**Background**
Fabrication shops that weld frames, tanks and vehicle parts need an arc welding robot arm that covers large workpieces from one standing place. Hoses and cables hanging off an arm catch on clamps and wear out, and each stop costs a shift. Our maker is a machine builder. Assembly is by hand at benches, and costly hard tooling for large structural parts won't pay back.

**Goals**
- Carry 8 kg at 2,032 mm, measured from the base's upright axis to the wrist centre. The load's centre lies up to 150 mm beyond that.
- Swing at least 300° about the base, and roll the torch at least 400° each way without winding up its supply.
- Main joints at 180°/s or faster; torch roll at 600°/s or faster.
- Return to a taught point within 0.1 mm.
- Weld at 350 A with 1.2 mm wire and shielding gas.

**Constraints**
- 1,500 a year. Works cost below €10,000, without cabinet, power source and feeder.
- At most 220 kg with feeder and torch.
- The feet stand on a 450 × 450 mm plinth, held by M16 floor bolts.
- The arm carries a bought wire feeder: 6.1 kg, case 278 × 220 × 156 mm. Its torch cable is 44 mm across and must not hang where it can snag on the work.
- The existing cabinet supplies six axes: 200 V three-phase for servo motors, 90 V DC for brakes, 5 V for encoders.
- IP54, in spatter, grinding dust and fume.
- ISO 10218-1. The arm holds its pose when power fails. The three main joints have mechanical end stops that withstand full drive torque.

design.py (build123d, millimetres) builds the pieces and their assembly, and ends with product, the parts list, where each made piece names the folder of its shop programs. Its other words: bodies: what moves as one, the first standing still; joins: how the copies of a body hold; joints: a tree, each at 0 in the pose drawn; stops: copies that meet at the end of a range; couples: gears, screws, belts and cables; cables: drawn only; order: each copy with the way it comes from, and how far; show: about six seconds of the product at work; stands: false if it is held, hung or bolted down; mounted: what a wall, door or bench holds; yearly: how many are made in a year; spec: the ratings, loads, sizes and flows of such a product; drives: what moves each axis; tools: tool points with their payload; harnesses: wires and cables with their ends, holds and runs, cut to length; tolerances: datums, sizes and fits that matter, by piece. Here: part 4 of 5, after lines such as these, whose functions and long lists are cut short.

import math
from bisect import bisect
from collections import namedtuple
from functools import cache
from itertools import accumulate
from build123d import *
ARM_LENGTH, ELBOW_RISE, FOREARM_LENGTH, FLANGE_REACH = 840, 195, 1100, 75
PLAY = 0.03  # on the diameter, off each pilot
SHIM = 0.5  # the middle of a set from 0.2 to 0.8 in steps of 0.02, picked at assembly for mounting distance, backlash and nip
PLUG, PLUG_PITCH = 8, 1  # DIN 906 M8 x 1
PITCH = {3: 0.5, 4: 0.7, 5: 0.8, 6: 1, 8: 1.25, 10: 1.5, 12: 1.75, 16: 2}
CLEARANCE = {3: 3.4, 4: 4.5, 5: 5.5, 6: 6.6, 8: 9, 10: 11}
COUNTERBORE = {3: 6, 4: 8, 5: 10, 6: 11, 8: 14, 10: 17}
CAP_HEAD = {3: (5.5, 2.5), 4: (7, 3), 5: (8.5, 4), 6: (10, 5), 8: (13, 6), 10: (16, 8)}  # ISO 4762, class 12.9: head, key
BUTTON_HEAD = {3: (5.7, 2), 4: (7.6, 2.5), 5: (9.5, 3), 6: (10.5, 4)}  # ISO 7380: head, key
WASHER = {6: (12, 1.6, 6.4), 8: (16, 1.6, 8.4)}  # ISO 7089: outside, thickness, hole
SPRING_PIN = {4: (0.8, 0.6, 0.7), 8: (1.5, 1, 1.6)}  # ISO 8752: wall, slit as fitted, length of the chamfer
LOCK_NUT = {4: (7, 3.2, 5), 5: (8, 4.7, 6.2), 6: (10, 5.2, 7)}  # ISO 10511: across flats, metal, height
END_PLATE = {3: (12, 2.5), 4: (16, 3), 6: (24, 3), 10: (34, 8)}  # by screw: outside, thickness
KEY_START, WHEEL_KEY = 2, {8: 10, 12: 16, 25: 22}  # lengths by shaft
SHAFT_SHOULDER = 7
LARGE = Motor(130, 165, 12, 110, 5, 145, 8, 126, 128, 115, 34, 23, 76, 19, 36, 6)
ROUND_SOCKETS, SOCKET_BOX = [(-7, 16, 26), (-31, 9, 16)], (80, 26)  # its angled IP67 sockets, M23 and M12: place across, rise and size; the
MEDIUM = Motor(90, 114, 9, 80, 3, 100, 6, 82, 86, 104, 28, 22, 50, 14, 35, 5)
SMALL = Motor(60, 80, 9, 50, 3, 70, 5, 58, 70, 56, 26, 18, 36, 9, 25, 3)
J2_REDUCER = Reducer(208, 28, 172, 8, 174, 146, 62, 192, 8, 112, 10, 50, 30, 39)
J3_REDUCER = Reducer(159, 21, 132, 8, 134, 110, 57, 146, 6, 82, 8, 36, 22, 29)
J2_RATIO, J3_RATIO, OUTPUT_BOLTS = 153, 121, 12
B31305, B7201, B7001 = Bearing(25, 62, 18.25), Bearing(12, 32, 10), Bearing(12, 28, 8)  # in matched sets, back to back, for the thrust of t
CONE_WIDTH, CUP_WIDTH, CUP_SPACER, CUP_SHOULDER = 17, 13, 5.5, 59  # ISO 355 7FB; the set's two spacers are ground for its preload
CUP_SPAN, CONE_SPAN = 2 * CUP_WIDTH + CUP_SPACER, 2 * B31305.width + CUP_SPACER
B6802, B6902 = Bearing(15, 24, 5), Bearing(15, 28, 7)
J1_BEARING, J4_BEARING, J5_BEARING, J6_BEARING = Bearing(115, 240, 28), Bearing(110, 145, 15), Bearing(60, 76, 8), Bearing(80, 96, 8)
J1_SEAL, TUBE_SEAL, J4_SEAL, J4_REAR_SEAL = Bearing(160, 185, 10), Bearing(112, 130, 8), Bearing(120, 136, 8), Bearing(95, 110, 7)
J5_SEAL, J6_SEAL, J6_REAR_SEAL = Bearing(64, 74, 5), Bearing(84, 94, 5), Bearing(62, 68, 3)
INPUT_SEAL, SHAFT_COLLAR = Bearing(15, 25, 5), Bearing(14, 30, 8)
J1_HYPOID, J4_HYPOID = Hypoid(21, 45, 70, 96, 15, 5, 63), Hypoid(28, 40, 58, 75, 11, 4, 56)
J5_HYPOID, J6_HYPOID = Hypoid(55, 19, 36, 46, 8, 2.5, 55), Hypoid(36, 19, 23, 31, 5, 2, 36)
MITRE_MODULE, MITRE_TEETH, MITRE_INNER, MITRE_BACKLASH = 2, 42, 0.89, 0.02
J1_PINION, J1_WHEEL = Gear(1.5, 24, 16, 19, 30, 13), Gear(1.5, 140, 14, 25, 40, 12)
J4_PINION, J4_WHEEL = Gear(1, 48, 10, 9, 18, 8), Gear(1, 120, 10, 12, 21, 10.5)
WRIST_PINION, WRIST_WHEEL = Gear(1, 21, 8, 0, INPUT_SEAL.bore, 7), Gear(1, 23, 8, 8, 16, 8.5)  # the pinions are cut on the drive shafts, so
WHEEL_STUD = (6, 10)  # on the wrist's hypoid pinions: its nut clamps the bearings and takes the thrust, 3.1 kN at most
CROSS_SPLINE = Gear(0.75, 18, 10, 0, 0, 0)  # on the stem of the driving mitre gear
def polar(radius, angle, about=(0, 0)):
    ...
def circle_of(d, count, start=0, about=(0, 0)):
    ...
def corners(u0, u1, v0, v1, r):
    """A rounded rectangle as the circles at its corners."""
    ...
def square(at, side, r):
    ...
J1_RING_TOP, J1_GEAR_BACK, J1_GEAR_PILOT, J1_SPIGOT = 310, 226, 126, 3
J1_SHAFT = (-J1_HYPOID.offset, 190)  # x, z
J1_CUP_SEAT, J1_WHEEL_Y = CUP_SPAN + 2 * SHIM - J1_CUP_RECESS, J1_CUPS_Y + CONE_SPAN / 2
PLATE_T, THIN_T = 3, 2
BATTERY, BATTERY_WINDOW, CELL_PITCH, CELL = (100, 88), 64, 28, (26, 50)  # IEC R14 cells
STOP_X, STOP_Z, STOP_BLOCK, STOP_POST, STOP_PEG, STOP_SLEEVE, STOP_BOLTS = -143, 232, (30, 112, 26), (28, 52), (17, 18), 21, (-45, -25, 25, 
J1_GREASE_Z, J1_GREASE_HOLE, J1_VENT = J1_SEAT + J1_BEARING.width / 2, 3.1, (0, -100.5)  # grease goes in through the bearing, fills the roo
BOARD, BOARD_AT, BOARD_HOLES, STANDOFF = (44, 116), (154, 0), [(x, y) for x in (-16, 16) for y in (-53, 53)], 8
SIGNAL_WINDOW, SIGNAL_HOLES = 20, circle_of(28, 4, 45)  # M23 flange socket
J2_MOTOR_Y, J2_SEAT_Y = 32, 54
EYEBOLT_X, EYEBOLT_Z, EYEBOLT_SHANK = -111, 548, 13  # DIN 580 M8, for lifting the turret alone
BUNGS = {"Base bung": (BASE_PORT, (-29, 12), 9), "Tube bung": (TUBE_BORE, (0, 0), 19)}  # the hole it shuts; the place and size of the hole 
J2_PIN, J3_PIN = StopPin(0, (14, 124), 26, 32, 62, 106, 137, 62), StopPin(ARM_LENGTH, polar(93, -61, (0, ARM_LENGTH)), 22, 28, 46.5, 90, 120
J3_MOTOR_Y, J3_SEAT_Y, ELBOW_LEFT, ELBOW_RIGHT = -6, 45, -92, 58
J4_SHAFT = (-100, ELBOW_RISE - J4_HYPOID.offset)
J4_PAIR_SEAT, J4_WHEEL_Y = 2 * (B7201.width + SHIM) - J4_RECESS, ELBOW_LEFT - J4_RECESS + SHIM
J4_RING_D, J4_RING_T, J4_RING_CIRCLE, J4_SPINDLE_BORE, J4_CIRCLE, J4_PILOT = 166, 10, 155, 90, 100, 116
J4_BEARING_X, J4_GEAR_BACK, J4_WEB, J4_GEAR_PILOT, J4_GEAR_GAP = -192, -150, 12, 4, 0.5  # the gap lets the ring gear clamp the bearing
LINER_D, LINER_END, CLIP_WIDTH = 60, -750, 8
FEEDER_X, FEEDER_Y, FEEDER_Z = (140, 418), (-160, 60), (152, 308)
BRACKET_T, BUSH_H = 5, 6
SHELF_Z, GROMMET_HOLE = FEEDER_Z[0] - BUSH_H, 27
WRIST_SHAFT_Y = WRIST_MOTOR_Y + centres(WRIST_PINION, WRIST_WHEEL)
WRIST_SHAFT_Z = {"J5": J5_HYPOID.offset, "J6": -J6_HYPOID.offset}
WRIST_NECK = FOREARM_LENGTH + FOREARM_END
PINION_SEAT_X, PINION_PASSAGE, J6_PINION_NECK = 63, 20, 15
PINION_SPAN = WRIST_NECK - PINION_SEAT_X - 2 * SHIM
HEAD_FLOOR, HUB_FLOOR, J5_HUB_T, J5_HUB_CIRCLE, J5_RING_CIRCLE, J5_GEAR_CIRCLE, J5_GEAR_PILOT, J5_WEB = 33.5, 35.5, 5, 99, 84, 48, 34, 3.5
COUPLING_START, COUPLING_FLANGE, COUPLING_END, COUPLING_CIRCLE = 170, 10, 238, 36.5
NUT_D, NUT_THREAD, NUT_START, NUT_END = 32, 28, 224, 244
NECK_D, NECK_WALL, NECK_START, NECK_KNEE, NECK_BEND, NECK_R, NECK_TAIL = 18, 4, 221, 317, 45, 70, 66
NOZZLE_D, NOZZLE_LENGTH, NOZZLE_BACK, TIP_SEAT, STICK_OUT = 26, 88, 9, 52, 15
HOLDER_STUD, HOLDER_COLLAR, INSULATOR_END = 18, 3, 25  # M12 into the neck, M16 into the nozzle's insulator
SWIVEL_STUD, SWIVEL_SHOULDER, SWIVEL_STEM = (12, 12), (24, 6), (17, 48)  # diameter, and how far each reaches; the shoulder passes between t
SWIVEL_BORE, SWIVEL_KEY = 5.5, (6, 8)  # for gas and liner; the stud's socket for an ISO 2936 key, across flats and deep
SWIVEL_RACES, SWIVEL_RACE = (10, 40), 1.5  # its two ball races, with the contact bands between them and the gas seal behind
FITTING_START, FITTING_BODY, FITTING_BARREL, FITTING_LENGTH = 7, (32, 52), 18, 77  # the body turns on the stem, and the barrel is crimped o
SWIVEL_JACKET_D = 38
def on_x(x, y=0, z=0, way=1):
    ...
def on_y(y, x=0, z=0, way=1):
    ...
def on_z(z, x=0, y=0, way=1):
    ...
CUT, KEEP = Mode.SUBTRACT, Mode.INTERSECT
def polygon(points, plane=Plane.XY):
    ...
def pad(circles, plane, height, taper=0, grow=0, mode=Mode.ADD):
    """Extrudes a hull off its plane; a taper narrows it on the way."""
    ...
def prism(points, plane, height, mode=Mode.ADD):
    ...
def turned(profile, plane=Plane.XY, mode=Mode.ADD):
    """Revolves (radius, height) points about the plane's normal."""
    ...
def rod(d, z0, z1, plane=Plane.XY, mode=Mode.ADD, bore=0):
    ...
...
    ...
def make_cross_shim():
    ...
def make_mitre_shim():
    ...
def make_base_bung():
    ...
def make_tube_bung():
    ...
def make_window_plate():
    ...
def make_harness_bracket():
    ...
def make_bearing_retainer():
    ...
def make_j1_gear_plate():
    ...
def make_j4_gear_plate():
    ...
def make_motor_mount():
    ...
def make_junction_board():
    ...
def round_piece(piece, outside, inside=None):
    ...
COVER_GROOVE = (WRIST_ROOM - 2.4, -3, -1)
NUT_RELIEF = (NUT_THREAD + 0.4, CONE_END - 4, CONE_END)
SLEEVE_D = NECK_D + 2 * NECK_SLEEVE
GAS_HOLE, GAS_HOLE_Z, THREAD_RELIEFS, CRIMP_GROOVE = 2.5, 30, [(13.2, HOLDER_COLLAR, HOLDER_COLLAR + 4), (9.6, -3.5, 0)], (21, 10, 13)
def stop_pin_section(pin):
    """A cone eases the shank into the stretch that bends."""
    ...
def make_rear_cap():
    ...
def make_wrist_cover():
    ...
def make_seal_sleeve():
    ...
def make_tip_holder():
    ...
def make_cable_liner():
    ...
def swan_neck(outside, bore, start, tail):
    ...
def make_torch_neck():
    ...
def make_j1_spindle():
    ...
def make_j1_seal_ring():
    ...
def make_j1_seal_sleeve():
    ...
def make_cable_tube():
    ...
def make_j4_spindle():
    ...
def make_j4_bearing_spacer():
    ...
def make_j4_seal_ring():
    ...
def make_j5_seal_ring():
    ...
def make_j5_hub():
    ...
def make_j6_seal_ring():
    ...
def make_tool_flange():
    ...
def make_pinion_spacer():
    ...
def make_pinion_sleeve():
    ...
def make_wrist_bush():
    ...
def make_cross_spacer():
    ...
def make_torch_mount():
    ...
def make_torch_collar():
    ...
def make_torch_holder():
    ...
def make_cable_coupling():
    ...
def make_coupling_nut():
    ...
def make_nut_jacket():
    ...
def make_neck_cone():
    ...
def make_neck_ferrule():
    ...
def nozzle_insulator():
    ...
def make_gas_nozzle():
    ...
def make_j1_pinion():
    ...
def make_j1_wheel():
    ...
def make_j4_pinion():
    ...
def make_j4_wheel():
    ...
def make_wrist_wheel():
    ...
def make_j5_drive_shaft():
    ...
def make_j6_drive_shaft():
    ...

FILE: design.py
@cache
def make_stop_pin():
    return round_piece("Stop pin", stop_pin_section(J2_PIN))


@cache
def make_elbow_stop_pin():
    return round_piece("Elbow stop pin", stop_pin_section(J3_PIN))


@cache
def make_stop_block():
    with BuildPart() as part:
        Box(*STOP_BLOCK, align=(Align.CENTER, Align.CENTER, Align.MIN))
        rod(STOP_POST[0], 0, STOP_BLOCK[2] + STOP_POST[1])
        turned(section_of(stepped(0, (STOP_PEG[0], STOP_BLOCK[2] + STOP_POST[1] + STOP_PEG[1]))))
        drill("Stop block")
    return part.part


# ---------------------------------------------------------------- Bought parts
def octagon(across, diagonal):
    a, b = across / 2, diagonal / math.sqrt(2) - across / 2
    return [(a, -b), (a, b), (b, a), (-b, a), (-a, b), (-a, -b), (-b, -a), (b, -a)]


def hex_socket(across, z0, z1):
    prism(circle_of(across / math.cos(math.radians(30)), 6), on_z(z0), z1 - z0, CUT)


@cache
def motor_stator(m):
    with BuildPart() as part:
        prism(octagon(m.flange, m.corner), on_z(-m.plate), m.plate)
        prism(octagon(m.body, m.diagonal), on_z(-m.stator), m.stator - m.plate)
        turned(section_of(stepped(-1, (m.pilot - PLAY, m.pilot_h))))
        rod(0.56 * m.body, 6 - m.stator, -m.plate - 6, mode=CUT)
        rod(m.shaft + 5.05, -m.stator, m.pilot_h, mode=CUT)
        for x, y in circle_of(m.circle, 4, 45):
            rod(m.bolt if m is SMALL else CLEARANCE[m.bolt], -m.plate - (m is SMALL), 0, on_z(0, x, y), CUT)
        if m is LARGE:
            for mouth, (_, rise, size) in zip(motor_sockets(m), ROUND_SOCKETS):
                pad([(0, 0, size / 2), (0, -rise, size / 2)], mouth, -SOCKET_BOX[1])
    return part.part


@cache
def motor_rotor(m):
    with BuildPart() as part:
        disc = -m.stator - m.brake / 2
        turned(section_of(stepped(-m.stator - m.brake - 9, (m.cap - 12, -m.stator - m.brake - 7), (m.shaft + 5, disc - 2), (0.6 * m.body, disc + 2), (m.shaft + 5, 6.1 - m.stator),
                                  (0.56 * m.body - 1.5, -m.plate - 6.1), (m.shaft + 5, SHAFT_SHOULDER), (m.shaft - 0.01, m.reach - 0.5), lead=0.3)))
        key(m.shaft, SHAFT_SHOULDER + 3, m.reach - 2)
        rod(m.end_screw, m.reach - 0.5 - 3 * m.end_screw, m.reach, mode=CUT)
    return part.part


def motor_sockets(m):
    """The mouths of the power and encoder sockets, z outward."""
    if m is LARGE:
        return [on_z(-SOCKET_BOX[0], x, -m.body / 2 - rise, -1) for x, rise, _ in ROUND_SOCKETS]
    return [on_z(-m.stator - m.brake - 6, x, 5.5 - m.body / 2, -1) for x in (-9, 9)]


@cache
def motor_brake(m):
    with BuildPart() as part:
        prism(octagon(m.body, m.diagonal), on_z(-m.stator - m.brake), m.brake)
        rod(0.6 * m.body + 2, -2.3, 2.3, on_z(-m.stator - m.brake / 2), CUT)
        rod(m.shaft + 6, -m.stator - m.brake, -m.stator, mode=CUT)
        if m is not LARGE:
            for mouth in motor_sockets(m):
                pad(corners(-7.5, 7.5, -5, 5, 1), mouth, -6)
    return part.part


@cache
def motor_encoder(m):
    with BuildPart() as part:
        root = -m.stator - m.brake
        turned(section_of(stepped(root - m.encoder, (m.cap, root + 2), lead=2)[:-2] + [(m.cap / 2, root)]))
        rod(m.cap - 8, root - 12, root, mode=CUT)
    return part.part


@cache
def reducer_case(size, piece):
    with BuildPart() as part:
        turned(section_of(stepped(-size.pilot_h, (size.pilot - PLAY, 0), (size.flange, size.flange_h), (size.body, size.length - 4)),
                          bored(-size.pilot_h, (size.output + 0.06, size.length / 2 - 11), (size.output - 6, size.length / 2 + 11), (size.output + 0.06, size.length - 4))))
        rod(size.pilot + 2, -1.4, 1.4, on_z(-size.pilot_h / 2), CUT, bore=size.pilot - 3.2)
        drill(piece)
    return part.part


def post_d(size):
    return CLEARANCE[size.out_bolt] + 4


@cache
def reducer_carrier(size, piece):
    with BuildPart() as part:
        rod(size.output, -4, size.length / 2 - 11.05)
        turned(section_of(stepped(size.length / 2 + 11.05, (size.output, size.length), (size.spigot - PLAY, size.length + 3))))
        with PolarLocations(size.out_circle / 2, OUTPUT_BOLTS):
            Cylinder(post_d(size) / 2, size.length - 2, align=(Align.CENTER, Align.CENTER, Align.MIN))
        rod(size.input + 0.5, -4, size.length - 6, mode=CUT)
        drill(piece)
    return part.part


@cache
def reducer_disc(size):
    r, step = size.output / 2 - 3.1, 360 / size.lobes
    with BuildPart() as part:
        rim = Wire([Edge.make_three_point_arc(polar(r - 2, k * step), polar(r, (k + 0.5) * step), polar(r - 2, (k + 1) * step)) for k in range(size.lobes)])
        extrude(Face(rim), 4.8, both=True)
        with PolarLocations(size.out_circle / 2, OUTPUT_BOLTS):
            Cylinder(post_d(size) / 2 + 0.05, 12, mode=CUT)
        Cylinder(size.input / 2 + 0.25, 12, mode=CUT)
    return part.part


@cache
def reducer_input(size, m, length):
    with BuildPart() as part:
        turned(section_of(stepped(SHAFT_SHOULDER, (size.input, length)), bored(SHAFT_SHOULDER, (m.shaft, m.reach), (CLEARANCE[m.end_screw], m.reach + 6), (COUNTERBORE[m.end_screw] + 1, length))))
        keyway(m.shaft, 0, m.reach)
    return part.part


def inner_ring_d(b):
    return b.bore + (0.4 if b is J1_BEARING else 0.32) * (b.outside - b.bore)


@cache
def bearing_ring(b, inner, piece=""):
    """One ring of a bearing; the rolling elements are drawn as a band on the outer ring."""
    r0, r1, mid, half = inner_ring_d(b) / 2, (b.outside + b.bore - inner_ring_d(b)) / 2, b.width / 2, 0.3 * b.width
    groove = min(half, (r0 - b.bore / 2) / 2, 5)
    with BuildPart() as part:
        if inner:
            turned([(b.bore / 2, 0), (r0, 0), (r0, mid - half), (r0 - groove, mid), (r0, mid + half), (r0, b.width), (b.bore / 2, b.width)])
        else:
            turned([(b.outside / 2, 0), (r1, 0), (r1, mid - half), (r0 + 0.04, mid - half), (r0 - groove + 0.04, mid), (r0 + 0.04, mid + half), (r1, mid + half), (r1, b.width), (b.outside / 2, b.width)])
            if b is J1_BEARING:
                rod(J1_GREASE_HOLE, r0 - groove - 1, b.outside / 2, on_x(0, z=mid), CUT)
        drill(piece)
    return part.part


@cache
def taper_ring(cone):
    """The cone with its rollers, or the cup, of a 31305; z runs from the cone's back face."""
    r0, r1, front = B31305.bore / 2, B31305.outside / 2, B31305.width - CUP_WIDTH
    race = lambda z: CUP_SHOULDER / 2 - 0.75 - (z - front) * math.tan(math.radians(29))
    with BuildPart() as part:
        if cone:
            turned([(r0, 0), (r0 + 9, 0), (race(front + 1) - 0.04, front + 1), (race(CONE_WIDTH - 1) - 0.04, CONE_WIDTH - 1), (r0 + 4, CONE_WIDTH), (r0, CONE_WIDTH)])
        else:
            turned([(race(front), front), (r1, front), (r1, B31305.width), (race(B31305.width), B31305.width)])
    return part.part


@cache
def clamp_collar():
    bore, outside, width = SHAFT_COLLAR
    screw = on_y(0, (bore + outside) / 4, width / 2)
    with BuildPart() as part:
        turned(section_of(stepped(0, (outside, width)), bored(0, (bore, width), lead=0.3)))
        block(0, outside, -0.75, 0.75, 0, width, CUT)
        rod(COUNTERBORE[3], 5, outside, screw, CUT)
        rod(3, -2, 5, screw)
        rod(CAP_HEAD[3][0], 5, 8, screw)
    return part.part


@cache
def oil_seal(b):
    """Its closed back lies on z = 0."""
    r0, r1, w = b.bore / 2, b.outside / 2, b.width
    t = (r1 - r0) / 4
    with BuildPart() as part:
        turned([(r0 + t / 2, 0), (r1, 0), (r1, w), (r1 - t, w), (r1 - t, 0.3 * w), (r0 + 1.5 * t, 0.3 * w), (r0 + 1.5 * t, 0.9 * w), (r0 + t / 2, 0.9 * w), (r0, 0.7 * w), (r0 + t / 2, 0.4 * w)])
    return part.part


@cache
def o_ring(bore, cord):
    with BuildPart() as part:
        Torus((bore + cord) / 2, cord / 2)
    return part.part


def ring_teeth(gear, z):
    """The slanted teeth of a hypoid ring gear."""
    width, slant = 360 / gear.teeth, lambda r: math.degrees(math.asin(gear.offset / r))
    outline = lambda share, height: polygon([polar(r, slant(r) + side * share * width) for r, side in ((gear.inner + 0.2, -1), (gear.outer - 0.6, -1), (gear.outer - 0.6, 1), (gear.inner + 0.2, 1))], on_z(height))
    tooth = Solid.make_loft([outline(0.4, z).outer_wire(), outline(0.15, z + gear.tooth).outer_wire()], ruled=True)
    add([Rot(0, 0, k * width) * tooth for k in range(gear.teeth)])


@cache
def j1_ring():
    height = J1_GEAR_BACK - SHIM - J1_SHAFT[1] - J1_HYPOID.head - J1_HYPOID.tooth - 0.5
    with BuildPart() as part:
        turned(section_of(stepped(0, (2 * J1_HYPOID.outer, height)), bored(0, (J1_GEAR_PILOT, height))))
        ring_teeth(J1_HYPOID, height)
        drill("J1 ring gear")
    return part.part


@cache
def j4_ring():
    height = J4_SHAFT[0] - J4_GEAR_BACK - J4_HYPOID.head - J4_HYPOID.tooth - 0.5
    with BuildPart() as part:
        turned(section_of(stepped(0, (119, 20), (2 * J4_HYPOID.outer, height)), bored(0, (J4_BEARING.bore + PLAY, J4_GEAR_PILOT), (J4_SPINDLE_BORE, J4_WEB), (J4_REAR_SEAL.outside - 1, 26), (J4_REAR_SEAL.outside, height))))
        ring_teeth(J4_HYPOID, height)
        drill("J4 ring gear")
    return part.part


@cache
def j5_ring():
    height = WRIST_SHAFT_Y - J5_TOP - SHIM - J5_HYPOID.head - J5_HYPOID.tooth - 0.5
    with BuildPart() as part:
        turned(section_of(stepped(0, (65, 0.5), (69, 2.5), (2 * J5_HYPOID.outer, height), lead=0.2), bored(0, (J5_GEAR_PILOT, J5_WEB), (64, height), lead=0.2)))
        ring_teeth(J5_HYPOID, height)
        drill("J5 ring gear")
    return part.part


@cache
def j6_ring():
    height = CROSS_TOP - J5_TOP - SHIM
    with BuildPart() as part:
        turned(section_of(stepped(0, (19, 1), (24, 7.5), (2 * J6_HYPOID.outer, height), lead=0.2)))
        ring_teeth(J6_HYPOID, height)
        rod(B6902.bore + PLAY, 0, height - CROSS_SPLINE.face, mode=CUT)
        extrude(gear_face(CROSS_SPLINE, Plane.XY), height, dir=(0, 0, 1), mode=CUT)
    return part.part

@cache
def hypoid_pinion(gear, wheel, b, face, first, piece, neck=0):
    """Drawn from the wheel's seat, which lies face from the ring gear's axis."""
    start, stop = (math.sqrt(r * r - gear.offset ** 2) - face for r in (gear.inner, gear.outer))
    ridges = [(gear.head - gear.tooth * 0.7 * (k % 4 in (0, 3)), start + (stop - start) * k / 15) for k in range(16)]
    length = wheel.hub_h + wheel.face - 0.5
    seats = [(b.bore, -0.2), (wheel.bore - 0.01, length), *[(WHEEL_STUD[0], length + WHEEL_STUD[1])] * (wheel is WRIST_WHEEL)]
    shank = [(gear.head, stop + 1), (neck / 2, stop + 5), (neck / 2, first - 5)] if neck else [(gear.head, first - 4.5)]
    with BuildPart() as part:
        turned(section_of(ridges + shank + stepped(first - 4, (inner_ring_d(b) - 0.5, first), *seats, lead=0.3)))
        key(wheel.bore, KEY_START, KEY_START + WHEEL_KEY[wheel.bore], CUT)
        drill(piece)
    return part.part


@cache
def mitre_gear(driving):
    """A straight mitre gear with its apex at the origin; the driving one has a splined stem."""
    r, lean = MITRE_MODULE * MITRE_TEETH / 2, math.sqrt(0.5)
    shape = flank(MITRE_MODULE, MITRE_TEETH / lean, MITRE_BACKLASH / 2)[1:]
    side = [(polar(*p)[0] - r / lean, polar(*p)[1]) for p in shape]
    side.insert(0, (side[0][0] - 0.6, side[0][1]))
    heel = [Vector(r + u * lean, w, r - u * lean) for u, w in side + [(u, -w) for u, w in side[::-1]]]
    tooth = Solid.make_loft([Wire.make_polygon([p * f for p in heel]) for f in (MITRE_INNER, 0.998)], ruled=True)
    root = (r - 1.25 * MITRE_MODULE * lean, r + 1.25 * MITRE_MODULE * lean)
    toe = (root[0] * MITRE_INNER - 0.2, root[1] * MITRE_INNER - 0.2)
    stem, bore, shoulder, spline = B6902.bore / 2, J6_REAR_SEAL.bore / 2 + 0.01, CROSS_SEAT - SHIM, CROSS_TOP - 0.5 - CROSS_SPLINE.face
    if driving:
        back = [(37, shoulder - 0.5), (stem + 2, shoulder - 0.5), (stem + 2, shoulder), (stem, shoulder), (stem, spline), (0, spline), (0, toe[1])]
    else:
        back = [(42.4, 46.5), (42.4, MITRE_BACK), (bore, MITRE_BACK), (bore, toe[1])]
    with BuildPart() as part:
        turned([toe, root, *back])
        add([Rot(0, 0, k * 360 / MITRE_TEETH) * tooth for k in range(MITRE_TEETH)])
        if driving:
            extrude(gear_face(CROSS_SPLINE, on_z(spline)), CROSS_SPLINE.face, dir=(0, 0, 1))
        drill("Driving mitre gear" if driving else "Driven mitre gear")
    return part.part


@cache
def cap_screw(d, length):
    head, across = CAP_HEAD[d]
    with BuildPart() as part:
        turned(section_of([(d / 2 - 0.4, -length), (d / 2, 0.4 - length), (d / 2, 0), (head / 2, 0), (head / 2, 0.9 * d), (head / 2 - 0.1 * d, d)]))
        hex_socket(across, 0.45 * d, d)
    return part.part


@cache
def button_screw(d, length):
    head, across = BUTTON_HEAD[d]
    with BuildPart() as part:
        turned(section_of([(d / 2 - 0.4, -length), (d / 2, 0.4 - length), (d / 2, 0), (head / 2, 0), (head / 2, 0.1 * d), (0.42 * head, 0.34 * d), (0.26 * head, 0.55 * d)]))
        hex_socket(across, 0.15 * d, d)
    return part.part


@cache
def socket_plug(d, length):
    with BuildPart() as part:
        turned(section_of(stepped(-length, (d, 0), lead=0.4)))
        hex_socket(d / 2, -0.5 * length, 0)
    return part.part


@cache
def plain(d, length, bore=0):
    with BuildPart() as part:
        turned(section_of(stepped(0, (d, length), lead=0.3), [(bore / 2, 0), (bore / 2, length)]))
    return part.part


@cache
def spring_pin(d, length):
    """As fitted; free, it is 0.4 to 0.8 wider."""
    wall, slit, lead = SPRING_PIN[d]
    with BuildPart() as part:
        turned([(d / 2 - wall, 0), (d / 2 - lead / 3, 0), (d / 2, lead), (d / 2, length - lead), (d / 2 - lead / 3, length), (d / 2 - wall, length)])
        block(0, d, -slit / 2, slit / 2, 0, length, CUT)
    return part.part


@cache
def parallel_key(shaft, length):
    with BuildPart() as part:
        key(shaft, 0, length)
    return part.part


@cache
def harness_clamp(bore):
    r, centre = bore / 2, on_x(0, 0, bore / 2 + CLAMP_FOOT)
    with BuildPart() as part:
        rod(bore + 2 * CLAMP_FOOT - 0.4, -CLAMP_WIDTH / 2, CLAMP_WIDTH / 2, centre)
        pad([(0, 6, 7), (0, r + 10, 7)], Plane.XY, CLAMP_FOOT)
        rod(bore, -CLAMP_WIDTH, CLAMP_WIDTH, centre, CUT)
        rod(CLEARANCE[5], 0, CLAMP_FOOT, on_z(0, 0, r + 10), CUT)
    return part.part


@cache
def grommet(bore, hole, wall):
    with BuildPart() as part:
        turned(section_of(stepped(-2, (hole + 4, 0), (hole, wall), (hole + 4, wall + 2)), bored(-2, (bore, wall + 2))))
    return part.part


@cache
def lifting_eye():
    with BuildPart() as part:
        turned(section_of([(4, -EYEBOLT_SHANK), (4, 0), (9.8, 0), (9.8, 3), (6, 8)]))
        with Locations((0, 0, 19)):
            Torus(14, 4, rotation=(90, 0, 0))
    return part.part


@cache
def grease_nipple():
    with BuildPart() as part:
        turned(section_of([(3, -5.5), (3, 0), (3.2, 3), (2.2, 5.5), (3.25, 7.5), (2, 10)]))
        prism(circle_of(8, 6), Plane.XY, 3)
        rod(2, -5.5, 8, mode=CUT)
    return part.part


@cache
def battery_case():
    with BuildPart() as part:
        pad(BATTERY_LID, Plane.XY, 2)
        pad(square((0, 0), BATTERY_WINDOW - 2, 9), Plane.XY, -CELL[1] - 2)
        for x, y, _ in square((0, 0), CELL_PITCH, 0):
            rod(CELL[0] + 0.4, 2 - CELL[1], 2, on_z(0, x, y), CUT)
        drill("Battery box")
    return part.part


@cache
def battery_cap():
    with BuildPart() as part:
        pad(BATTERY_LID, Plane.XY, PLATE_T)
        drill("Battery lid")
    return part.part


@cache
def bulkhead_socket():
    with BuildPart() as part:
        pad(corners(-56.5, 56.5, -22, 22, 4), Plane.XY, 4)
        pad(power_window(), Plane.XY, 28, grow=3)
        pad(power_window(), on_z(14), 14, grow=-1, mode=CUT)
        pad(power_window(), Plane.XY, -10, grow=-1)
        drill("Power socket")
    return part.part


@cache
def round_socket():
    with BuildPart() as part:
        pad(square((0, 0), 27, 3), Plane.XY, 3)
        rod(22, 0, 22)
        rod(18, 10, 22, mode=CUT)
        rod(SIGNAL_WINDOW - 0.5, -8, 0)
        drill("Signal socket")
    return part.part


@cache
def panel_fitting(thread, inner, collar, outer, length, bore=0):
    """A stud, union or small socket that is screwed into a plate."""
    with BuildPart() as part:
        rod(thread, -inner, 0)
        prism(circle_of(collar, 6), Plane.XY, 5)
        rod(outer, 5, length)
        if bore:
            rod(bore, -inner, length, mode=CUT)
    return part.part


def swivel_journal(d):
    """The side of the swivel's stem along its races."""
    return [p for z in SWIVEL_RACES for p in ((d / 2, z - SWIVEL_RACE), (d / 2 - SWIVEL_RACE, z), (d / 2, z + SWIVEL_RACE))]


@cache
def rotary_stem():
    (stud, engaged), (shoulder, height), (d, length), (across, depth) = SWIVEL_STUD, SWIVEL_SHOULDER, SWIVEL_STEM, SWIVEL_KEY
    with BuildPart() as part:
        turned(section_of([*stepped(-engaged, (stud, 0), (shoulder, height)), (d / 2, height), *swivel_journal(d), (d / 2, length)]))
        rod(SWIVEL_BORE, -engaged, length, mode=CUT)
        hex_socket(across, -engaged, depth - engaged)
    return part.part


@cache
def rotary_fitting():
    """Its balls are drawn as bands in the bore; the contact bands and the gas seal are left undrawn."""
    bore, floor = SWIVEL_STEM[0] + PLAY, SWIVEL_STEM[1] + 0.5
    with BuildPart() as part:
        turned(section_of(stepped(FITTING_START, FITTING_BODY, (FITTING_BARREL, FITTING_LENGTH))))
        turned(section_of([(bore / 2, FITTING_START), *swivel_journal(bore), (bore / 2, floor)]), mode=CUT)
        rod(SWIVEL_BORE, floor, FITTING_LENGTH, mode=CUT)
    return part.part


@cache
def rotary_jacket():
    with BuildPart() as part:
        turned(section_of(stepped(FITTING_START, (SWIVEL_JACKET_D, FITTING_LENGTH)), bored(FITTING_START, FITTING_BODY, (FITTING_BARREL, FITTING_LENGTH))))
    return part.part


@cache
def lock_nut():
    with BuildPart() as part:
        prism(circle_of(15, 6), Plane.XY, 3.5)
        rod(10, 0, 3.5, mode=CUT)
    return part.part


@cache
def hex_nut(d, locking=True):
    across, metal, height = LOCK_NUT[d]
    with BuildPart() as part:
        prism(circle_of(across / math.cos(math.radians(30)), 6), Plane.XY, metal)
        if locking:
            turned([(0, metal), (0.47 * across, metal), (0.4 * across, height), (0, height)])
        rod(d, 0, height, mode=CUT)
    return part.part


@cache
def contact_tube():
    with BuildPart() as part:
        turned([(0.7, -7), (3, -7), (3, 0), (4, 0), (4, 18), (2.5, 25), (0.7, 25)])
    return part.part


@cache
def hex_standoff():
    with BuildPart() as part:
        prism(circle_of(6.3, 6), Plane.XY, STANDOFF)
        rod(3, -4, 0)
        rod(3, 2, STANDOFF, mode=CUT)
    return part.part


FEEDER_FACE = corners(FEEDER_Y[0] + 4, FEEDER_Y[1] - 4, FEEDER_Z[0] + 4, FEEDER_Z[1] - 22, 14)
FEEDER_FITTINGS = [(0, ELBOW_RISE, [(52, 27), (46, 49)]), (-78, ELBOW_RISE + 6, [(38, 19), (30, 35), (42, 71)]), (-88, ELBOW_RISE + 60, [(22, 13), (30, 31)])]  # torch connector, current plug, knob


@cache
def feeder_case():
    (x0, x1), (y0, y1), (z0, z1) = FEEDER_X, FEEDER_Y, FEEDER_Z
    with BuildPart() as part:
        pad([(y0 + 12, z0 + 12, 12), (y1 - 12, z0 + 12, 12), (y1 - 12, z1 - 30, 12), (y1 - 36, z1 - 12, 12), (y0 + 36, z1 - 12, 12), (y0 + 12, z1 - 30, 12)], on_x(x0), x1 - x0)
        chamfer(part.edges().group_by(Axis.X)[-1], 8)
        chamfer(part.edges().group_by(Axis.X)[0], 3)
        pad(corners(x0 + 50, x0 + 110, y0 + 45, y0 + 75, 6), on_z(z1), 9, 10)
        for x in (x0 + 24, x1 - 30):
            block(x, x + 1.5, y0, y0 + 1.5, z0, z1, CUT)
        block(x0, x1, y0, y0 + 1.5, z1 - 37.5, z1 - 36, CUT)  # seam of the lid
        for y, z, steps in FEEDER_FITTINGS:
            turned(section_of([(8, 0), (8, 5), *stepped(5, *steps, lead=2)]), on_x(x0, y, z, -1))
        rod(30, -62, 0, on_z(FEEDER_FITTINGS[1][1], x0 - 53, FEEDER_FITTINGS[1][0]))
        drill("Feeder case")
    return part.part


@cache
def feeder_front():
    with BuildPart() as part:
        pad(FEEDER_FACE, on_x(FEEDER_X[0]), -5, 20)
        for y, z, _ in FEEDER_FITTINGS:
            rod(16, 0, 5, on_x(FEEDER_X[0], y, z, -1), CUT)
    return part.part

if __name__ == "__main__":
    assembly = Compound(children=[
        AT["Base-1"] * make_base(),  # Base-1
        AT["Turret-1"] * make_turret(),  # Turret-1
        AT["Cable tube seal-1"] * oil_seal(TUBE_SEAL),  # Cable tube seal-1
        AT["J1 bearing outer ring-1"] * bearing_ring(J1_BEARING, False, "J1 bearing outer ring"),  # J1 bearing outer ring-1
        AT["J1 bearing inner ring-1"] * bearing_ring(J1_BEARING, True, "J1 bearing inner ring"),  # J1 bearing inner ring-1
        AT["J1 spindle-1"] * make_j1_spindle(),  # J1 spindle-1
        AT["J1 ring shim-1"] * make_j1_ring_shim(),  # J1 ring shim-1
        AT["J1 ring gear-1"] * j1_ring(),  # J1 ring gear-1
        *[at * cap_screw(6, 16) for at in places("Cap screw M6x16")],  # Cap screw M6x16
        AT["J1 seal ring-1"] * make_j1_seal_ring(),  # J1 seal ring-1
        AT["J1 oil seal-1"] * oil_seal(J1_SEAL),  # J1 oil seal-1
        AT["J1 seal sleeve-1"] * make_j1_seal_sleeve(),  # J1 seal sleeve-1
        AT["Grease nipple-1"] * grease_nipple(),  # Grease nipple-1
        *[at * spring_pin(8, 16) for at in places("Spring pin 8x16")],  # Spring pin 8x16
        *[at * cap_screw(8, 50) for at in places("Cap screw M8x50")],  # Cap screw M8x50
        *[at * plain(8, 50) for at in places("Dowel 8x50")],  # Dowel 8x50
        *[at * cap_screw(8, 80) for at in places("Cap screw M8x80")],  # Cap screw M8x80
        AT["Cable tube-1"] * make_cable_tube(),  # Cable tube-1
        AT["Tube bung-1"] * make_tube_bung(),  # Tube bung-1
        AT["Base bung-1"] * make_base_bung(),  # Base bung-1
        AT["J1 hypoid pinion-1"] * hypoid_pinion(J1_HYPOID, J1_WHEEL, B31305, J1_WHEEL_Y, -CONE_SPAN, "J1 hypoid pinion"),  # J1 hypoid pinion-1
        *[at * taper_ring(False) for at in places("Bearing 31305 outer ring")],  # Bearing 31305 outer ring
        *[at * taper_ring(True) for at in places("Bearing 31305 inner ring")],  # Bearing 31305 inner ring
        AT["Cone spacer-1"] * plain(B31305.bore + 8, CONE_SPAN - 2 * CONE_WIDTH, B31305.bore + 0.1),  # Cone spacer-1
        AT["Cup spacer-1"] * plain(B31305.outside - 0.2, CUP_SPACER, 48),  # Cup spacer-1
        *[at * make_j1_pinion_shim() for at in places("J1 pinion shim")],  # J1 pinion shim
        AT["J1 gear plate-1"] * make_j1_gear_plate(),  # J1 gear plate-1
        *[at * plain(6, 20) for at in places("Dowel 6x20")],  # Dowel 6x20
        *[at * cap_screw(6, 25) for at in places("Cap screw M6x25")],  # Cap screw M6x25
        *[at * motor_stator(LARGE) for at in places("Large motor stator")],  # Large motor stator
        *[at * motor_brake(LARGE) for at in places("Large motor brake")],  # Large motor brake
        *[at * motor_encoder(LARGE) for at in places("Large motor encoder")],  # Large motor encoder
        *[at * motor_rotor(LARGE) for at in places("Large motor rotor")],  # Large motor rotor
        *[at * plain(*WASHER[8]) for at in places("Washer M8")],  # Washer M8
        *[at * cap_screw(8, 25) for at in places("Cap screw M8x25")],  # Cap screw M8x25
        AT["Key 8x7x22-1"] * parallel_key(25, 22),  # Key 8x7x22-1
        AT["J1 wheel-1"] * make_j1_wheel(),  # J1 wheel-1
        AT["End plate M10-1"] * make_end_plate_m10(),  # End plate M10-1
        AT["J1 pinion-1"] * make_j1_pinion(),  # J1 pinion-1
        *[at * make_end_plate_m6() for at in places("End plate M6")],  # End plate M6
        AT["Dome-1"] * make_dome(),  # Dome-1
        *[at * cap_screw(4, 16) for at in places("Cap screw M4x16")],  # Cap screw M4x16
        *[at * socket_plug(PLUG, 8) for at in places("Oil plug")],  # Oil plug
        AT["Stop block-1"] * make_stop_block(),  # Stop block-1
        AT["Stop buffer-1"] * plain(STOP_SLEEVE, STOP_PEG[1], STOP_PEG[0] - 0.6),  # Stop buffer-1
        *[at * cap_screw(10, 45) for at in places("Cap screw M10x45")],  # Cap screw M10x45
        AT["Motor guard-1"] * make_motor_guard(),  # Motor guard-1
        *[at * button_screw(5, 10) for at in places("Button screw M5x10")],  # Button screw M5x10
        AT["Battery box-1"] * battery_case(),  # Battery box-1
        *[at * plain(*CELL) for at in places("Cell")],  # Cell
        AT["Battery lid-1"] * battery_cap(),  # Battery lid-1
        *[at * button_screw(4, 12) for at in places("Button screw M4x12")],  # Button screw M4x12
        AT["Connector plate-1"] * make_connector_plate(),  # Connector plate-1
        *[at * cap_screw(5, 12) for at in places("Cap screw M5x12")],  # Cap screw M5x12
        AT["Power socket-1"] * bulkhead_socket(),  # Power socket-1
        AT["Signal socket-1"] * round_socket(),  # Signal socket-1
        *[at * cap_screw(4, 12) for at in places("Cap screw M4x12")],  # Cap screw M4x12
        *[at * hex_nut(4) for at in places("Nut M4")],  # Nut M4
        *[at * cap_screw(3, 6) for at in places("Cap screw M3x6")],  # Cap screw M3x6
        AT["Earth stud-1"] * panel_fitting(6, 18, 12, 6, 18),  # Earth stud-1
        AT["Plain nut M6-1"] * hex_nut(6, False),  # Plain nut M6-1
        *[at * hex_nut(6) for at in places("Nut M6")],  # Nut M6
        *[at * panel_fitting(10, 8, 15, 10, 16, 2.5) for at in places("Air union")],  # Air union
        *[at * lock_nut() for at in places("Lock nut")],  # Lock nut
        AT["Board tray-1"] * make_board_tray(),  # Board tray-1
        *[at * harness_clamp(CLAMP_BORE["Large"]) for at in places("Large harness clamp")],  # Large harness clamp
        *[at * button_screw(5, 16) for at in places("Button screw M5x16")],  # Button screw M5x16
        AT["Nut M5-1"] * hex_nut(5),  # Nut M5-1
        AT["Junction board-1"] * make_junction_board(),  # Junction board-1
        *[at * hex_standoff() for at in places("Standoff")],  # Standoff
        AT["Lower arm-1"] * make_lower_arm(),  # Lower arm-1
        AT["Elbow housing-1"] * make_elbow_housing(),  # Elbow housing-1
        AT["J2 reducer case-1"] * reducer_case(J2_REDUCER, "J2 reducer case"),  # J2 reducer case-1
        AT["J2 reducer carrier-1"] * reducer_carrier(J2_REDUCER, "J2 reducer carrier"),  # J2 reducer carrier-1
        *[at * reducer_disc(J2_REDUCER) for at in places("J2 reducer disc")],  # J2 reducer disc
        AT["J2 reducer input gear-1"] * reducer_input(J2_REDUCER, LARGE, J2_SEAT_Y - J2_MOTOR_Y + 44),  # J2 reducer input gear-1
        AT["J2 O-ring-1"] * o_ring(J2_REDUCER.pilot - 3.2, 2),  # J2 O-ring-1
        *[at * cap_screw(8, 30) for at in places("Cap screw M8x30")],  # Cap screw M8x30
        *[at * cap_screw(10, 25) for at in places("Cap screw M10x25")],  # Cap screw M10x25
        *[at * cap_screw(6, 20) for at in places("Cap screw M6x20")],  # Cap screw M6x20
        AT["J3 reducer case-1"] * reducer_case(J3_REDUCER, "J3 reducer case"),  # J3 reducer case-1
        AT["J3 reducer carrier-1"] * reducer_carrier(J3_REDUCER, "J3 reducer carrier"),  # J3 reducer carrier-1
        *[at * reducer_disc(J3_REDUCER) for at in places("J3 reducer disc")],  # J3 reducer disc
        AT["Medium motor stator-1"] * motor_stator(MEDIUM),  # Medium motor stator-1
        AT["Medium motor brake-1"] * motor_brake(MEDIUM),  # Medium motor brake-1
        AT["Medium motor encoder-1"] * motor_encoder(MEDIUM),  # Medium motor encoder-1
        AT["Medium motor rotor-1"] * motor_rotor(MEDIUM),  # Medium motor rotor-1
        AT["J3 reducer input gear-1"] * reducer_input(J3_REDUCER, MEDIUM, J3_SEAT_Y - J3_MOTOR_Y + 44),  # J3 reducer input gear-1
        AT["J3 O-ring-1"] * o_ring(J3_REDUCER.pilot - 3.2, 2),  # J3 O-ring-1
        *[at * cap_screw(5, 16) for at in places("Cap screw M5x16")],  # Cap screw M5x16
        AT["Eyebolt-1"] * lifting_eye(),  # Eyebolt-1
        AT["Shoulder cover-1"] * make_shoulder_cover(),  # Shoulder cover-1
        AT["Harness bracket-1"] * make_harness_bracket(),  # Harness bracket-1
        *[at * harness_clamp(CLAMP_BORE["Small"]) for at in places("Small harness clamp")],  # Small harness clamp
        *[at * cap_screw(5, 8) for at in places("Cap screw M5x8")],  # Cap screw M5x8
        AT["Branch harness clamp-1"] * harness_clamp(CLAMP_BORE["Branch"]),  # Branch harness clamp-1
        AT["Harness cover-1"] * make_harness_cover(),  # Harness cover-1
        AT["Stop pin-1"] * make_stop_pin(),  # Stop pin-1
        AT["Elbow stop pin-1"] * make_elbow_stop_pin(),  # Elbow stop pin-1
        *[at * button_screw(6, 16) for at in places("Button screw M6x16")],  # Button screw M6x16
        AT["J4 bearing outer ring-1"] * bearing_ring(J4_BEARING, False),  # J4 bearing outer ring-1
        AT["J4 bearing inner ring-1"] * bearing_ring(J4_BEARING, True),  # J4 bearing inner ring-1
        AT["J4 bearing spacer-1"] * make_j4_bearing_spacer(),  # J4 bearing spacer-1
        AT["J4 seal ring-1"] * make_j4_seal_ring(),  # J4 seal ring-1
        AT["J4 oil seal-1"] * oil_seal(J4_SEAL),  # J4 oil seal-1
        AT["J4 spindle-1"] * make_j4_spindle(),  # J4 spindle-1
        AT["J4 ring shim-1"] * make_j4_ring_shim(),  # J4 ring shim-1
        AT["J4 ring gear-1"] * j4_ring(),  # J4 ring gear-1
        *[at * cap_screw(5, 20) for at in places("Cap screw M5x20")],  # Cap screw M5x20
        AT["Forearm tube-1"] * make_forearm_tube(),  # Forearm tube-1
        *[at * cap_screw(5, 80) for at in places("Cap screw M5x80")],  # Cap screw M5x80
        AT["J4 rear seal-1"] * oil_seal(J4_REAR_SEAL),  # J4 rear seal-1
        AT["Rear cap-1"] * make_rear_cap(),  # Rear cap-1
        AT["Seal sleeve-1"] * make_seal_sleeve(),  # Seal sleeve-1
        *[at * plain(BUSH_D, BUSH_LENGTH, BUSH_BORE) for at in places("Cable bush")],  # Cable bush
        AT["Cable liner-1"] * make_cable_liner(),  # Cable liner-1
        *[at * plain(LINER_D + 4, CLIP_WIDTH, LINER_D) for at in places("Hose clip")],  # Hose clip

        AT["J4 hypoid pinion-1"] * hypoid_pinion(J4_HYPOID, J4_WHEEL, B7201, -J4_WHEEL_Y, -2 * B7201.width, "J4 hypoid pinion"),  # J4 hypoid pinion-1
        *[at * bearing_ring(B7201, False) for at in places("Bearing 7201 outer ring")],  # Bearing 7201 outer ring
        *[at * bearing_ring(B7201, True) for at in places("Bearing 7201 inner ring")],  # Bearing 7201 inner ring
        *[at * make_j4_pinion_shim() for at in places("J4 pinion shim")],  # J4 pinion shim
        *[at * bearing_ring(B7001, False) for at in places("Bearing 7001 outer ring")],  # Bearing 7001 outer ring
        *[at * bearing_ring(B7001, True) for at in places("Bearing 7001 inner ring")],  # Bearing 7001 inner ring
        *[at * make_pinion_shim() for at in places("Pinion shim")],  # Pinion shim
        AT["J4 gear plate-1"] * make_j4_gear_plate(),  # J4 gear plate-1
        *[at * plain(4, 12) for at in places("Dowel 4x12")],  # Dowel 4x12
        *[at * motor_stator(SMALL) for at in places("Small motor stator")],  # Small motor stator
        *[at * motor_brake(SMALL) for at in places("Small motor brake")],  # Small motor brake
        *[at * motor_encoder(SMALL) for at in places("Small motor encoder")],  # Small motor encoder
        *[at * motor_rotor(SMALL) for at in places("Small motor rotor")],  # Small motor rotor
        AT["Key 4x4x16-1"] * parallel_key(12, 16),  # Key 4x4x16-1
        AT["J4 wheel-1"] * make_j4_wheel(),  # J4 wheel-1
        AT["End plate M4-1"] * make_end_plate_m4(),  # End plate M4-1
        AT["J4 pinion-1"] * make_j4_pinion(),  # J4 pinion-1
        AT["End plate M3-1"] * make_end_plate_m3(),  # End plate M3-1
        AT["Cap screw M3x10-1"] * cap_screw(3, 10),  # Cap screw M3x10-1
        AT["J4 gear cover-1"] * make_j4_gear_cover(),  # J4 gear cover-1
        *[at * cap_screw(4, 35) for at in places("Cap screw M4x35")],  # Cap screw M4x35
        AT["Window plate-1"] * make_window_plate(),  # Window plate-1
        AT["Tool socket-1"] * panel_fitting(10, 8, 15, 12, 20),  # Tool socket-1
        AT["Harness plate-1"] * make_harness_plate(),  # Harness plate-1
        AT["Inlet grommet-1"] * grommet(CLAMP_BORE["Small"], GROMMET_HOLE, BRACKET_T),  # Inlet grommet-1
        AT["J3 motor cover-1"] * make_j3_motor_cover(),  # J3 motor cover-1
        AT["Forearm front-1"] * make_forearm_front(),  # Forearm front-1
        *[at * cap_screw(6, 30) for at in places("Cap screw M6x30")],  # Cap screw M6x30
        AT["Wrist housing-1"] * make_wrist_housing(),  # Wrist housing-1
        AT["Bearing retainer-1"] * make_bearing_retainer(),  # Bearing retainer-1
        *[at * make_motor_mount() for at in places("Motor mount")],  # Motor mount
        AT["J5 drive shaft-1"] * make_j5_drive_shaft(),  # J5 drive shaft-1
        AT["J5 hypoid pinion-1"] * hypoid_pinion(J5_HYPOID, WRIST_WHEEL, B7001, WRIST_NECK - SHIM, -PINION_SPAN, "J5 hypoid pinion"),  # J5 hypoid pinion-1
        AT["Bearing 6802 outer ring-1"] * bearing_ring(B6802, False),  # Bearing 6802 outer ring-1
        AT["Bearing 6802 inner ring-1"] * bearing_ring(B6802, True),  # Bearing 6802 inner ring-1
        *[at * parallel_key(8, 10) for at in places("Key 2x2x10")],  # Key 2x2x10
        *[at * clamp_collar() for at in places("Clamp collar")],  # Clamp collar
        *[at * oil_seal(INPUT_SEAL) for at in places("Input seal")],  # Input seal
        *[at * make_pinion_spacer() for at in places("Pinion spacer")],  # Pinion spacer
        *[at * make_pinion_sleeve() for at in places("Pinion sleeve")],  # Pinion sleeve
        *[at * make_wrist_wheel() for at in places("Wrist wheel")],  # Wrist wheel
        *[at * plain(*WASHER[6]) for at in places("Washer M6")],  # Washer M6
        AT["J6 drive shaft-1"] * make_j6_drive_shaft(),  # J6 drive shaft-1
        AT["J6 hypoid pinion-1"] * hypoid_pinion(J6_HYPOID, WRIST_WHEEL, B7001, WRIST_NECK - SHIM, -PINION_SPAN, "J6 hypoid pinion", J6_PINION_NECK),  # J6 hypoid pinion-1
        AT["Forearm cover-1"] * make_forearm_cover(),  # Forearm cover-1
        *[at * cap_screw(3, 20) for at in places("Cap screw M3x20")],  # Cap screw M3x20
        AT["Wrist head-1"] * make_wrist_head(),  # Wrist head-1
        AT["J5 bearing outer ring-1"] * bearing_ring(J5_BEARING, False),  # J5 bearing outer ring-1
        AT["J5 bearing inner ring-1"] * bearing_ring(J5_BEARING, True),  # J5 bearing inner ring-1
        AT["J5 seal ring-1"] * make_j5_seal_ring(),  # J5 seal ring-1
        AT["J5 oil seal-1"] * oil_seal(J5_SEAL),  # J5 oil seal-1
        AT["J5 hub-1"] * make_j5_hub(),  # J5 hub-1
        *[at * cap_screw(3, 12) for at in places("Cap screw M3x12")],  # Cap screw M3x12
        AT["J5 ring shim-1"] * make_j5_ring_shim(),  # J5 ring shim-1
        AT["J5 ring gear-1"] * j5_ring(),  # J5 ring gear-1
        *[at * spring_pin(4, 8) for at in places("Spring pin 4x8")],  # Spring pin 4x8
        *[at * bearing_ring(B6902, False) for at in places("Bearing 6902 outer ring")],  # Bearing 6902 outer ring
        *[at * bearing_ring(B6902, True) for at in places("Bearing 6902 inner ring")],  # Bearing 6902 inner ring
        AT["Cross spacer-1"] * make_cross_spacer(),  # Cross spacer-1
        *[at * make_cross_shim() for at in places("Cross shim")],  # Cross shim
        AT["Driving mitre gear-1"] * mitre_gear(True),  # Driving mitre gear-1
        AT["J6 ring gear-1"] * j6_ring(),  # J6 ring gear-1
        AT["Tool flange-1"] * make_tool_flange(),  # Tool flange-1
        AT["Mitre shim-1"] * make_mitre_shim(),  # Mitre shim-1
        AT["Driven mitre gear-1"] * mitre_gear(False),  # Driven mitre gear-1
        AT["J6 bearing outer ring-1"] * bearing_ring(J6_BEARING, False),  # J6 bearing outer ring-1
        AT["J6 bearing inner ring-1"] * bearing_ring(J6_BEARING, True),  # J6 bearing inner ring-1
        AT["J6 seal ring-1"] * make_j6_seal_ring(),  # J6 seal ring-1
        AT["J6 oil seal-1"] * oil_seal(J6_SEAL),  # J6 oil seal-1
        AT["J6 rear seal-1"] * oil_seal(J6_REAR_SEAL),  # J6 rear seal-1
        AT["Wrist cover-1"] * make_wrist_cover(),  # Wrist cover-1
        AT["Wrist O-ring-1"] * o_ring(COVER_GROOVE[0], 1.5),  # Wrist O-ring-1
        *[at * button_screw(3, 10) for at in places("Button screw M3x10")],  # Button screw M3x10
        AT["Wrist bush-1"] * make_wrist_bush(),  # Wrist bush-1
        AT["Torch mount-1"] * make_torch_mount(),  # Torch mount-1
        AT["Torch collar-1"] * make_torch_collar(),  # Torch collar-1
        AT["Torch holder-1"] * make_torch_holder(),  # Torch holder-1
        *[at * button_screw(3, 5) for at in places("Button screw M3x5")],  # Button screw M3x5
        AT["Cable coupling-1"] * make_cable_coupling(),  # Cable coupling-1
        AT["Coupling nut-1"] * make_coupling_nut(),  # Coupling nut-1
        *[at * cap_screw(4, 20) for at in places("Cap screw M4x20")],  # Cap screw M4x20
        AT["Nut jacket-1"] * make_nut_jacket(),  # Nut jacket-1
        AT["Neck cone-1"] * make_neck_cone(),  # Neck cone-1
        AT["Neck ferrule-1"] * make_neck_ferrule(),  # Neck ferrule-1
        AT["Torch neck-1"] * make_torch_neck(),  # Torch neck-1
        AT["Neck sleeve-1"] * swan_neck(SLEEVE_D, NECK_D, NUT_END + 0.3, NECK_TAIL - NOZZLE_BACK - 2),  # Neck sleeve-1
        *[at * plain(4, 8) for at in places("Dowel 4x8")],  # Dowel 4x8
        AT["Neck O-ring-1"] * o_ring(11, 2),  # Neck O-ring-1
        AT["Swivel stem-1"] * rotary_stem(),  # Swivel stem-1
        AT["Cable fitting-1"] * rotary_fitting(),  # Cable fitting-1
        AT["Swivel jacket-1"] * rotary_jacket(),  # Swivel jacket-1
        AT["Tip holder-1"] * make_tip_holder(),  # Tip holder-1
        AT["Nozzle insulator-1"] * nozzle_insulator(),  # Nozzle insulator-1
        AT["Contact tip-1"] * contact_tube(),  # Contact tip-1
        AT["Gas nozzle-1"] * make_gas_nozzle(),  # Gas nozzle-1
        AT["Feeder bracket-1"] * make_feeder_bracket(),  # Feeder bracket-1
        *[at * plain(20, BUSH_H, CLEARANCE[6]) for at in places("Insulating bush")],  # Insulating bush
        AT["Feeder case-1"] * feeder_case(),  # Feeder case-1
        AT["Feeder front-1"] * feeder_front(),  # Feeder front-1
    ])


# ---------------------------------------------------------------- The product
YELLOW, BLACK = "#f2c200 paint", "#1b1b1d paint"
IRON, DUCTILE, CAST_ALU, ALU, SHEET, PLATE = "cast iron", "ductile iron", "aluminium A356", "aluminium 6061-T6", "steel DC01", "mild steel S235"
GEAR_STEEL, ALLOY, C45 = "case-hardening steel 16MnCr5", "alloy steel 42CrMo4", "steel C45"

MADE = {
    "Base": (IRON, BLACK), "Dome": (CAST_ALU, BLACK), "Turret": (DUCTILE, YELLOW), "Lower arm": (DUCTILE, YELLOW), "Elbow housing": (CAST_ALU, YELLOW),
    "J4 gear cover": (CAST_ALU, BLACK), "Forearm tube": (CAST_ALU, YELLOW), "Forearm front": (CAST_ALU, YELLOW), "Forearm cover": (CAST_ALU, YELLOW),
    "Wrist housing": (CAST_ALU, BLACK), "Wrist head": (CAST_ALU, BLACK), "Wrist cover": (ALU, BLACK),
    "Shoulder cover": ("ABS", "#f2c200 plastic"), "J3 motor cover": ("ABS", "#f2c200 plastic"),
    "Motor guard": (SHEET, BLACK), "Board tray": (SHEET, "zinc steel"), "Harness plate": (PLATE, BLACK), "Feeder bracket": (PLATE, BLACK),
    "Harness cover": (SHEET, YELLOW), "Connector plate": (SHEET, BLACK), "Window plate": (SHEET, BLACK),
    "Harness bracket": (PLATE, BLACK), "Bearing retainer": ("structural steel S355", "zinc steel"), "J1 gear plate": (ALU, BLACK), "J4 gear plate": (ALU, BLACK),
    "Motor mount": (ALU, "aluminium"), "Junction board": ("FR4", "green plastic"), **{name: ("rubber CR", "black rubber") for name in BUNGS},
    "J1 spindle": (C45, "steel"), "J1 seal ring": (ALU, BLACK), "J1 seal sleeve": (C45, "blackened steel"), "Cable tube": (C45, "blackened steel"), "Stop block": (C45, "blackened steel"),
    **{name: ("structural steel S355", "blackened steel") for name in ("Stop pin", "Elbow stop pin")},
    "J4 spindle": (ALLOY, "blackened steel"), "J4 bearing spacer": (C45, "steel"), "J4 seal ring": (ALU, "aluminium"), "Rear cap": (ALU, YELLOW), "Seal sleeve": (C45, "steel"), "Cable liner": ("PA6", "black plastic"),
    "J5 drive shaft": (GEAR_STEEL, "steel"), "J6 drive shaft": (GEAR_STEEL, "steel"), "Pinion spacer": (C45, "steel"), "Pinion sleeve": (C45, "steel"), "Cross spacer": (C45, "steel"),
    "J5 seal ring": (ALU, BLACK), "J5 hub": (ALLOY, "blackened steel"), "J6 seal ring": (ALU, BLACK), "Tool flange": (ALLOY, "blackened steel"),
    **{name: (GEAR_STEEL, "steel") for name in ("J1 pinion", "J1 wheel", "J4 pinion", "J4 wheel", "Wrist wheel")},
    **{f"End plate M{size}": (C45, "blackened steel") for size in END_PLATE}, **{name: ("stainless spring steel 301", "stainless steel") for name in SHIMS},
    "Wrist bush": ("acetal (POM)", "black plastic"), "Torch mount": (ALU, BLACK), "Torch collar": (ALU, "aluminium"), "Torch holder": ("phenolic laminate", "black plastic"), "Cable coupling": ("brass C360", "nickel"),
    "Coupling nut": ("brass C360", "brass"), "Nut jacket": ("phenolic laminate", "black plastic"), "Neck cone": ("brass C360", "brass"), "Neck ferrule": (ALU, "aluminium"),
    "Torch neck": ("copper", "copper"), "Tip holder": ("brass C360", "brass"), "Gas nozzle": ("copper", "nickel"),
}


def thread(male, d, start, end, pitch=None):
    return {"male": male, "d": d, "pitch": pitch or PITCH[d], "from": list(start), "to": list(end)}


def axial_thread(male, d, z0, z1, pitch=None):
    return thread(male, d, (0, 0, z0), (0, 0, z1), pitch)


def tapped(piece):
    return [thread(False, h.size, h.at.position, (h.at * up(-h.depth)).position, h.pitch) for h in HOLES.get(piece, []) if h.kind == "tap"]


PIECES = {name: {"folder": name.lower().replace(" ", "_"), "material": material, "finish": finish} for name, (material, finish) in MADE.items()}
PIECES["Cable coupling"]["threads"] = [axial_thread(True, NUT_THREAD, COUPLING_END, NUT_START - 1, 1.5)]
PIECES["Tip holder"]["threads"] = [axial_thread(False, 6, TIP_SEAT, TIP_SEAT - 12), axial_thread(True, 16, INSULATOR_END, THREAD_RELIEFS[0][2]), axial_thread(True, 12, -HOLDER_STUD, THREAD_RELIEFS[1][1])]
PIECES["Torch neck"]["threads"] = tapped("Torch neck")
PIECES["Coupling nut"]["threads"] = [axial_thread(False, NUT_THREAD, NUT_START, NUT_RELIEF[1], 1.5)]


def buy(piece, name, grams, finish="steel", material="steel", threads=None):
    PIECES[piece] = {"bought": name, "grams": grams, "finish": finish, "material": material, "threads": threads or tapped(piece)}


for size, m, name, grams in (("Large", LARGE, "AC servo motor 200 V 2.5 kW 8 Nm with shaft seal, brake and absolute encoder, 130 flange", (6000, 2100, 1300, 200)),
                             ("Medium", MEDIUM, "AC servo motor 200 V 1.15 kW 3.6 Nm with shaft seal, brake and absolute encoder, 90 flange", (2450, 800, 650, 120)),
                             ("Small", SMALL, "AC servo motor 200 V 350 W 0.8 Nm with shaft seal, brake and absolute encoder, 60 flange", (700, 220, 300, 60))):
    flange_threads = [thread(False, m.bolt, (x, y, 0), (x, y, -m.plate - 1)) for x, y in circle_of(m.circle, 4, 45)] if m is SMALL else None
    buy(f"{size} motor stator", name, grams[0], "black paint", threads=flange_threads)
    buy(f"{size} motor rotor", name, grams[1], threads=[axial_thread(False, m.end_screw, m.reach - 0.5, m.reach - 0.5 - 3 * m.end_screw)])
    buy(f"{size} motor brake", name, grams[2], "dark grey paint")
    buy(f"{size} motor encoder", name, grams[3], "#c0281e plastic", "plastic")
for axis, name, grams in (("J2", f"cycloidal reducer 1000 Nm, {J2_RATIO} to 1, with angular-contact output bearings and oil seal", (5500, 4900, 900, 300)),
                          ("J3", f"cycloidal reducer 412 Nm, {J3_RATIO} to 1, with angular-contact output bearings and oil seal", (2800, 2450, 470, 180))):
    for part, weight in zip(("case", "carrier", "disc", "input gear"), grams):
        buy(f"{axis} reducer {part}", name, weight, "blackened steel" if part == "case" else "steel")
for axis, gear, grams in (("J1", J1_HYPOID, (2200, 430)), ("J4", J4_HYPOID, (1450, 80)), ("J5", J5_HYPOID, (230, 80)), ("J6", J6_HYPOID, (110, 80))):
    for part, weight in zip(("ring gear", "hypoid pinion"), grams):
        buy(f"{axis} {part}", f"high-ratio hypoid reducer set, lapped, {2 * gear.outer} ring, {gear.ratio} to 1", weight)
STUD_ROOT = WRIST_WHEEL.hub_h + WRIST_WHEEL.face - 0.5
for axis in WRIST_SHAFT_Z:
    PIECES[f"{axis} hypoid pinion"]["threads"] = [axial_thread(True, WHEEL_STUD[0], STUD_ROOT + WHEEL_STUD[1], STUD_ROOT)]
for piece, weight in (("Driving mitre gear", 350), ("Driven mitre gear", 220)):
    buy(piece, "hardened and lapped mitre gear pair, module 2, 42 teeth, 0.02 backlash, one bored and one with a splined stem", weight)
for number in ("6802", "6902"):
    PIECES.update({f"Bearing {number} {ring} ring": {"bought": f"BEARING {number}"} for ring in ("outer", "inner")})
TAPER_SET = "tapered roller bearings 31305, matched back to back with two spacers"
buy("Cone spacer", TAPER_SET, 22)
buy("Cup spacer", TAPER_SET, 50)
for piece, name, grams in (("J1 bearing", "crossed roller bearing RU178, 115 x 240 x 28", (4700, 2100)), ("J4 bearing", "crossed roller bearing RB11015, preloaded, 110 x 145 x 15", (500, 250)),
                           ("Bearing 31305", TAPER_SET, (90, 170)), ("Bearing 7201", "angular-contact ball bearing 7201 B, 40 degrees, ground for preloaded sets", (24, 12)),
                           ("Bearing 7001", "angular-contact ball bearing 7001, ground for preloaded sets", (14, 7)),
                           ("J5 bearing", "crossed roller bearing RA6008", (60, 30)), ("J6 bearing", "crossed roller bearing RA8008", (75, 40))):
    for ring, weight in zip(("outer", "inner"), grams):
        buy(f"{piece} {ring} ring", name, weight)
for piece, b in (("J1 oil seal", J1_SEAL), ("Cable tube seal", TUBE_SEAL), ("J4 oil seal", J4_SEAL), ("J4 rear seal", J4_REAR_SEAL), ("J5 oil seal", J5_SEAL), ("J6 oil seal", J6_SEAL), ("J6 rear seal", J6_REAR_SEAL),
                 ("Input seal", INPUT_SEAL)):
    buy(piece, f"radial shaft seal {b.bore} x {b.outside} x {b.width}", round((b.outside ** 2 - b.bore ** 2) * b.width / 1000), "black rubber", "rubber NBR")
buy("J2 O-ring", "O-ring 168 x 2", 2, "black rubber", "rubber NBR")
buy("J3 O-ring", "O-ring 128 x 2", 1.5, "black rubber", "rubber NBR")
buy("Wrist O-ring", "O-ring 93 x 1.5", 0.7, "black rubber", "rubber NBR")
for copy in AT:
    piece = copy.rpartition("-")[0]
    kind, _, size = piece.rpartition(" ")
    if piece not in MADE and (standard := {"Cap screw": "ISO4762", "Button screw": "ISO7380", "Dowel": "ISO2338", "Washer": "ISO7089", "Nut": "ISO10511", "Plain nut": "ISO4032"}.get(kind)):
        PIECES[piece] = {"bought": f"{standard} {size}", **({"finish": "blackened steel"} if kind == "Cap screw" else {})}
PIECES["Button screw M3x5"]["finish"] = "stainless steel"
for size, weight in (("2x2x10", 0.3), ("4x4x16", 1.9), ("8x7x22", 9)):
    buy(f"Key {size}", f"parallel key DIN 6885 A {size}", weight)
for size, weight in (("4x8", 0.5), ("8x16", 3.6)):
    buy(f"Spring pin {size}", f"slotted spring pin ISO 8752 {size}, heavy duty", weight, "blackened steel", "spring steel")
buy("Oil plug", "socket plug DIN 906 M8 x 1", 2, threads=[axial_thread(True, PLUG, 0, -8, PLUG_PITCH)])
buy("Grease nipple", "grease nipple DIN 71412 A M6 x 1", 3, "zinc steel", threads=[axial_thread(True, 6, 0, -5.5)])
buy("Clamp collar", "slit clamp collar 14 x 30 x 8 with its screw", 32, "blackened steel")
buy("Eyebolt", "lifting eyebolt DIN 580 M8", 60, "zinc steel", threads=[axial_thread(True, 8, 0, -EYEBOLT_SHANK)])
buy("Stop buffer", "urethane sleeve 16.4 x 21 x 18", 3, "black rubber", "rubber")
buy("Inlet grommet", "split rubber grommet for a 27 hole", 4, "black rubber", "rubber")
buy("Hose clip", "stepless hose clip 60", 12, "stainless steel")
buy("Cable bush", "split rubber cable bush 11 x 15 x 11", 1, "black rubber", "rubber")
for size, bore in CLAMP_BORE.items():
    buy(f"{size} harness clamp", f"rubber-lined P-clamp {bore}", 18, "black rubber")
for part, weight in (("box", 60), ("lid", 30)):
    buy(f"Battery {part}", "panel battery holder for four R14 cells, 6 V, with leads, and a sealed lid that carries the bridging contacts", weight, "black plastic", "plastic")
buy("Cell", "alkaline cell LR14 1.5 V", 66, "#c8a040 paint")
buy("Power socket", "heavy-duty modular bulkhead socket 16B, 250 V: 9 contacts of 40 A, 24 of 10 A, 4 leading earth terminals", 260, "grey paint", "aluminium")
buy("Signal socket", "M23 flange socket, 19 pins", 45, "nickel", "brass")
buy("Tool socket", "M8 panel socket, 4 pins, M10 body", 12, "blackened steel", "brass", [axial_thread(True, 10, 0, -8, 1)])
buy("Air union", "push-in bulkhead union 4 mm, M10 body", 14, "nickel", "brass", [axial_thread(True, 10, 0, -8, 1)])

buy("Lock nut", "lock nut M10 x 1", 2, "nickel", "brass", [axial_thread(False, 10, 0, 3.5, 1)])
buy("Earth stud", "earth stud M6", 12, "brass", "brass", [axial_thread(True, 6, 0, -18)])
buy("Standoff", "hexagon standoff M3 x 8, male and female", 2, "brass", "brass", [axial_thread(True, 3, 0, -4), axial_thread(False, 3, STANDOFF, 2)])
buy("Contact tip", "contact tip M6 x 32 for 1.2 wire", 9, "copper", "copper", [axial_thread(True, 6, 0, -7)])
ROTARY_JOINT = "endless rotary joint of a through-arm torch cable, crimped on, 400 A, M12, with ball races, silvered contact bands and gas seal, bored for gas and liner"
buy("Swivel stem", ROTARY_JOINT, 100, "brass", "brass", [axial_thread(True, SWIVEL_STUD[0], 0, -SWIVEL_STUD[1])])
buy("Cable fitting", ROTARY_JOINT, 275, "brass", "brass")
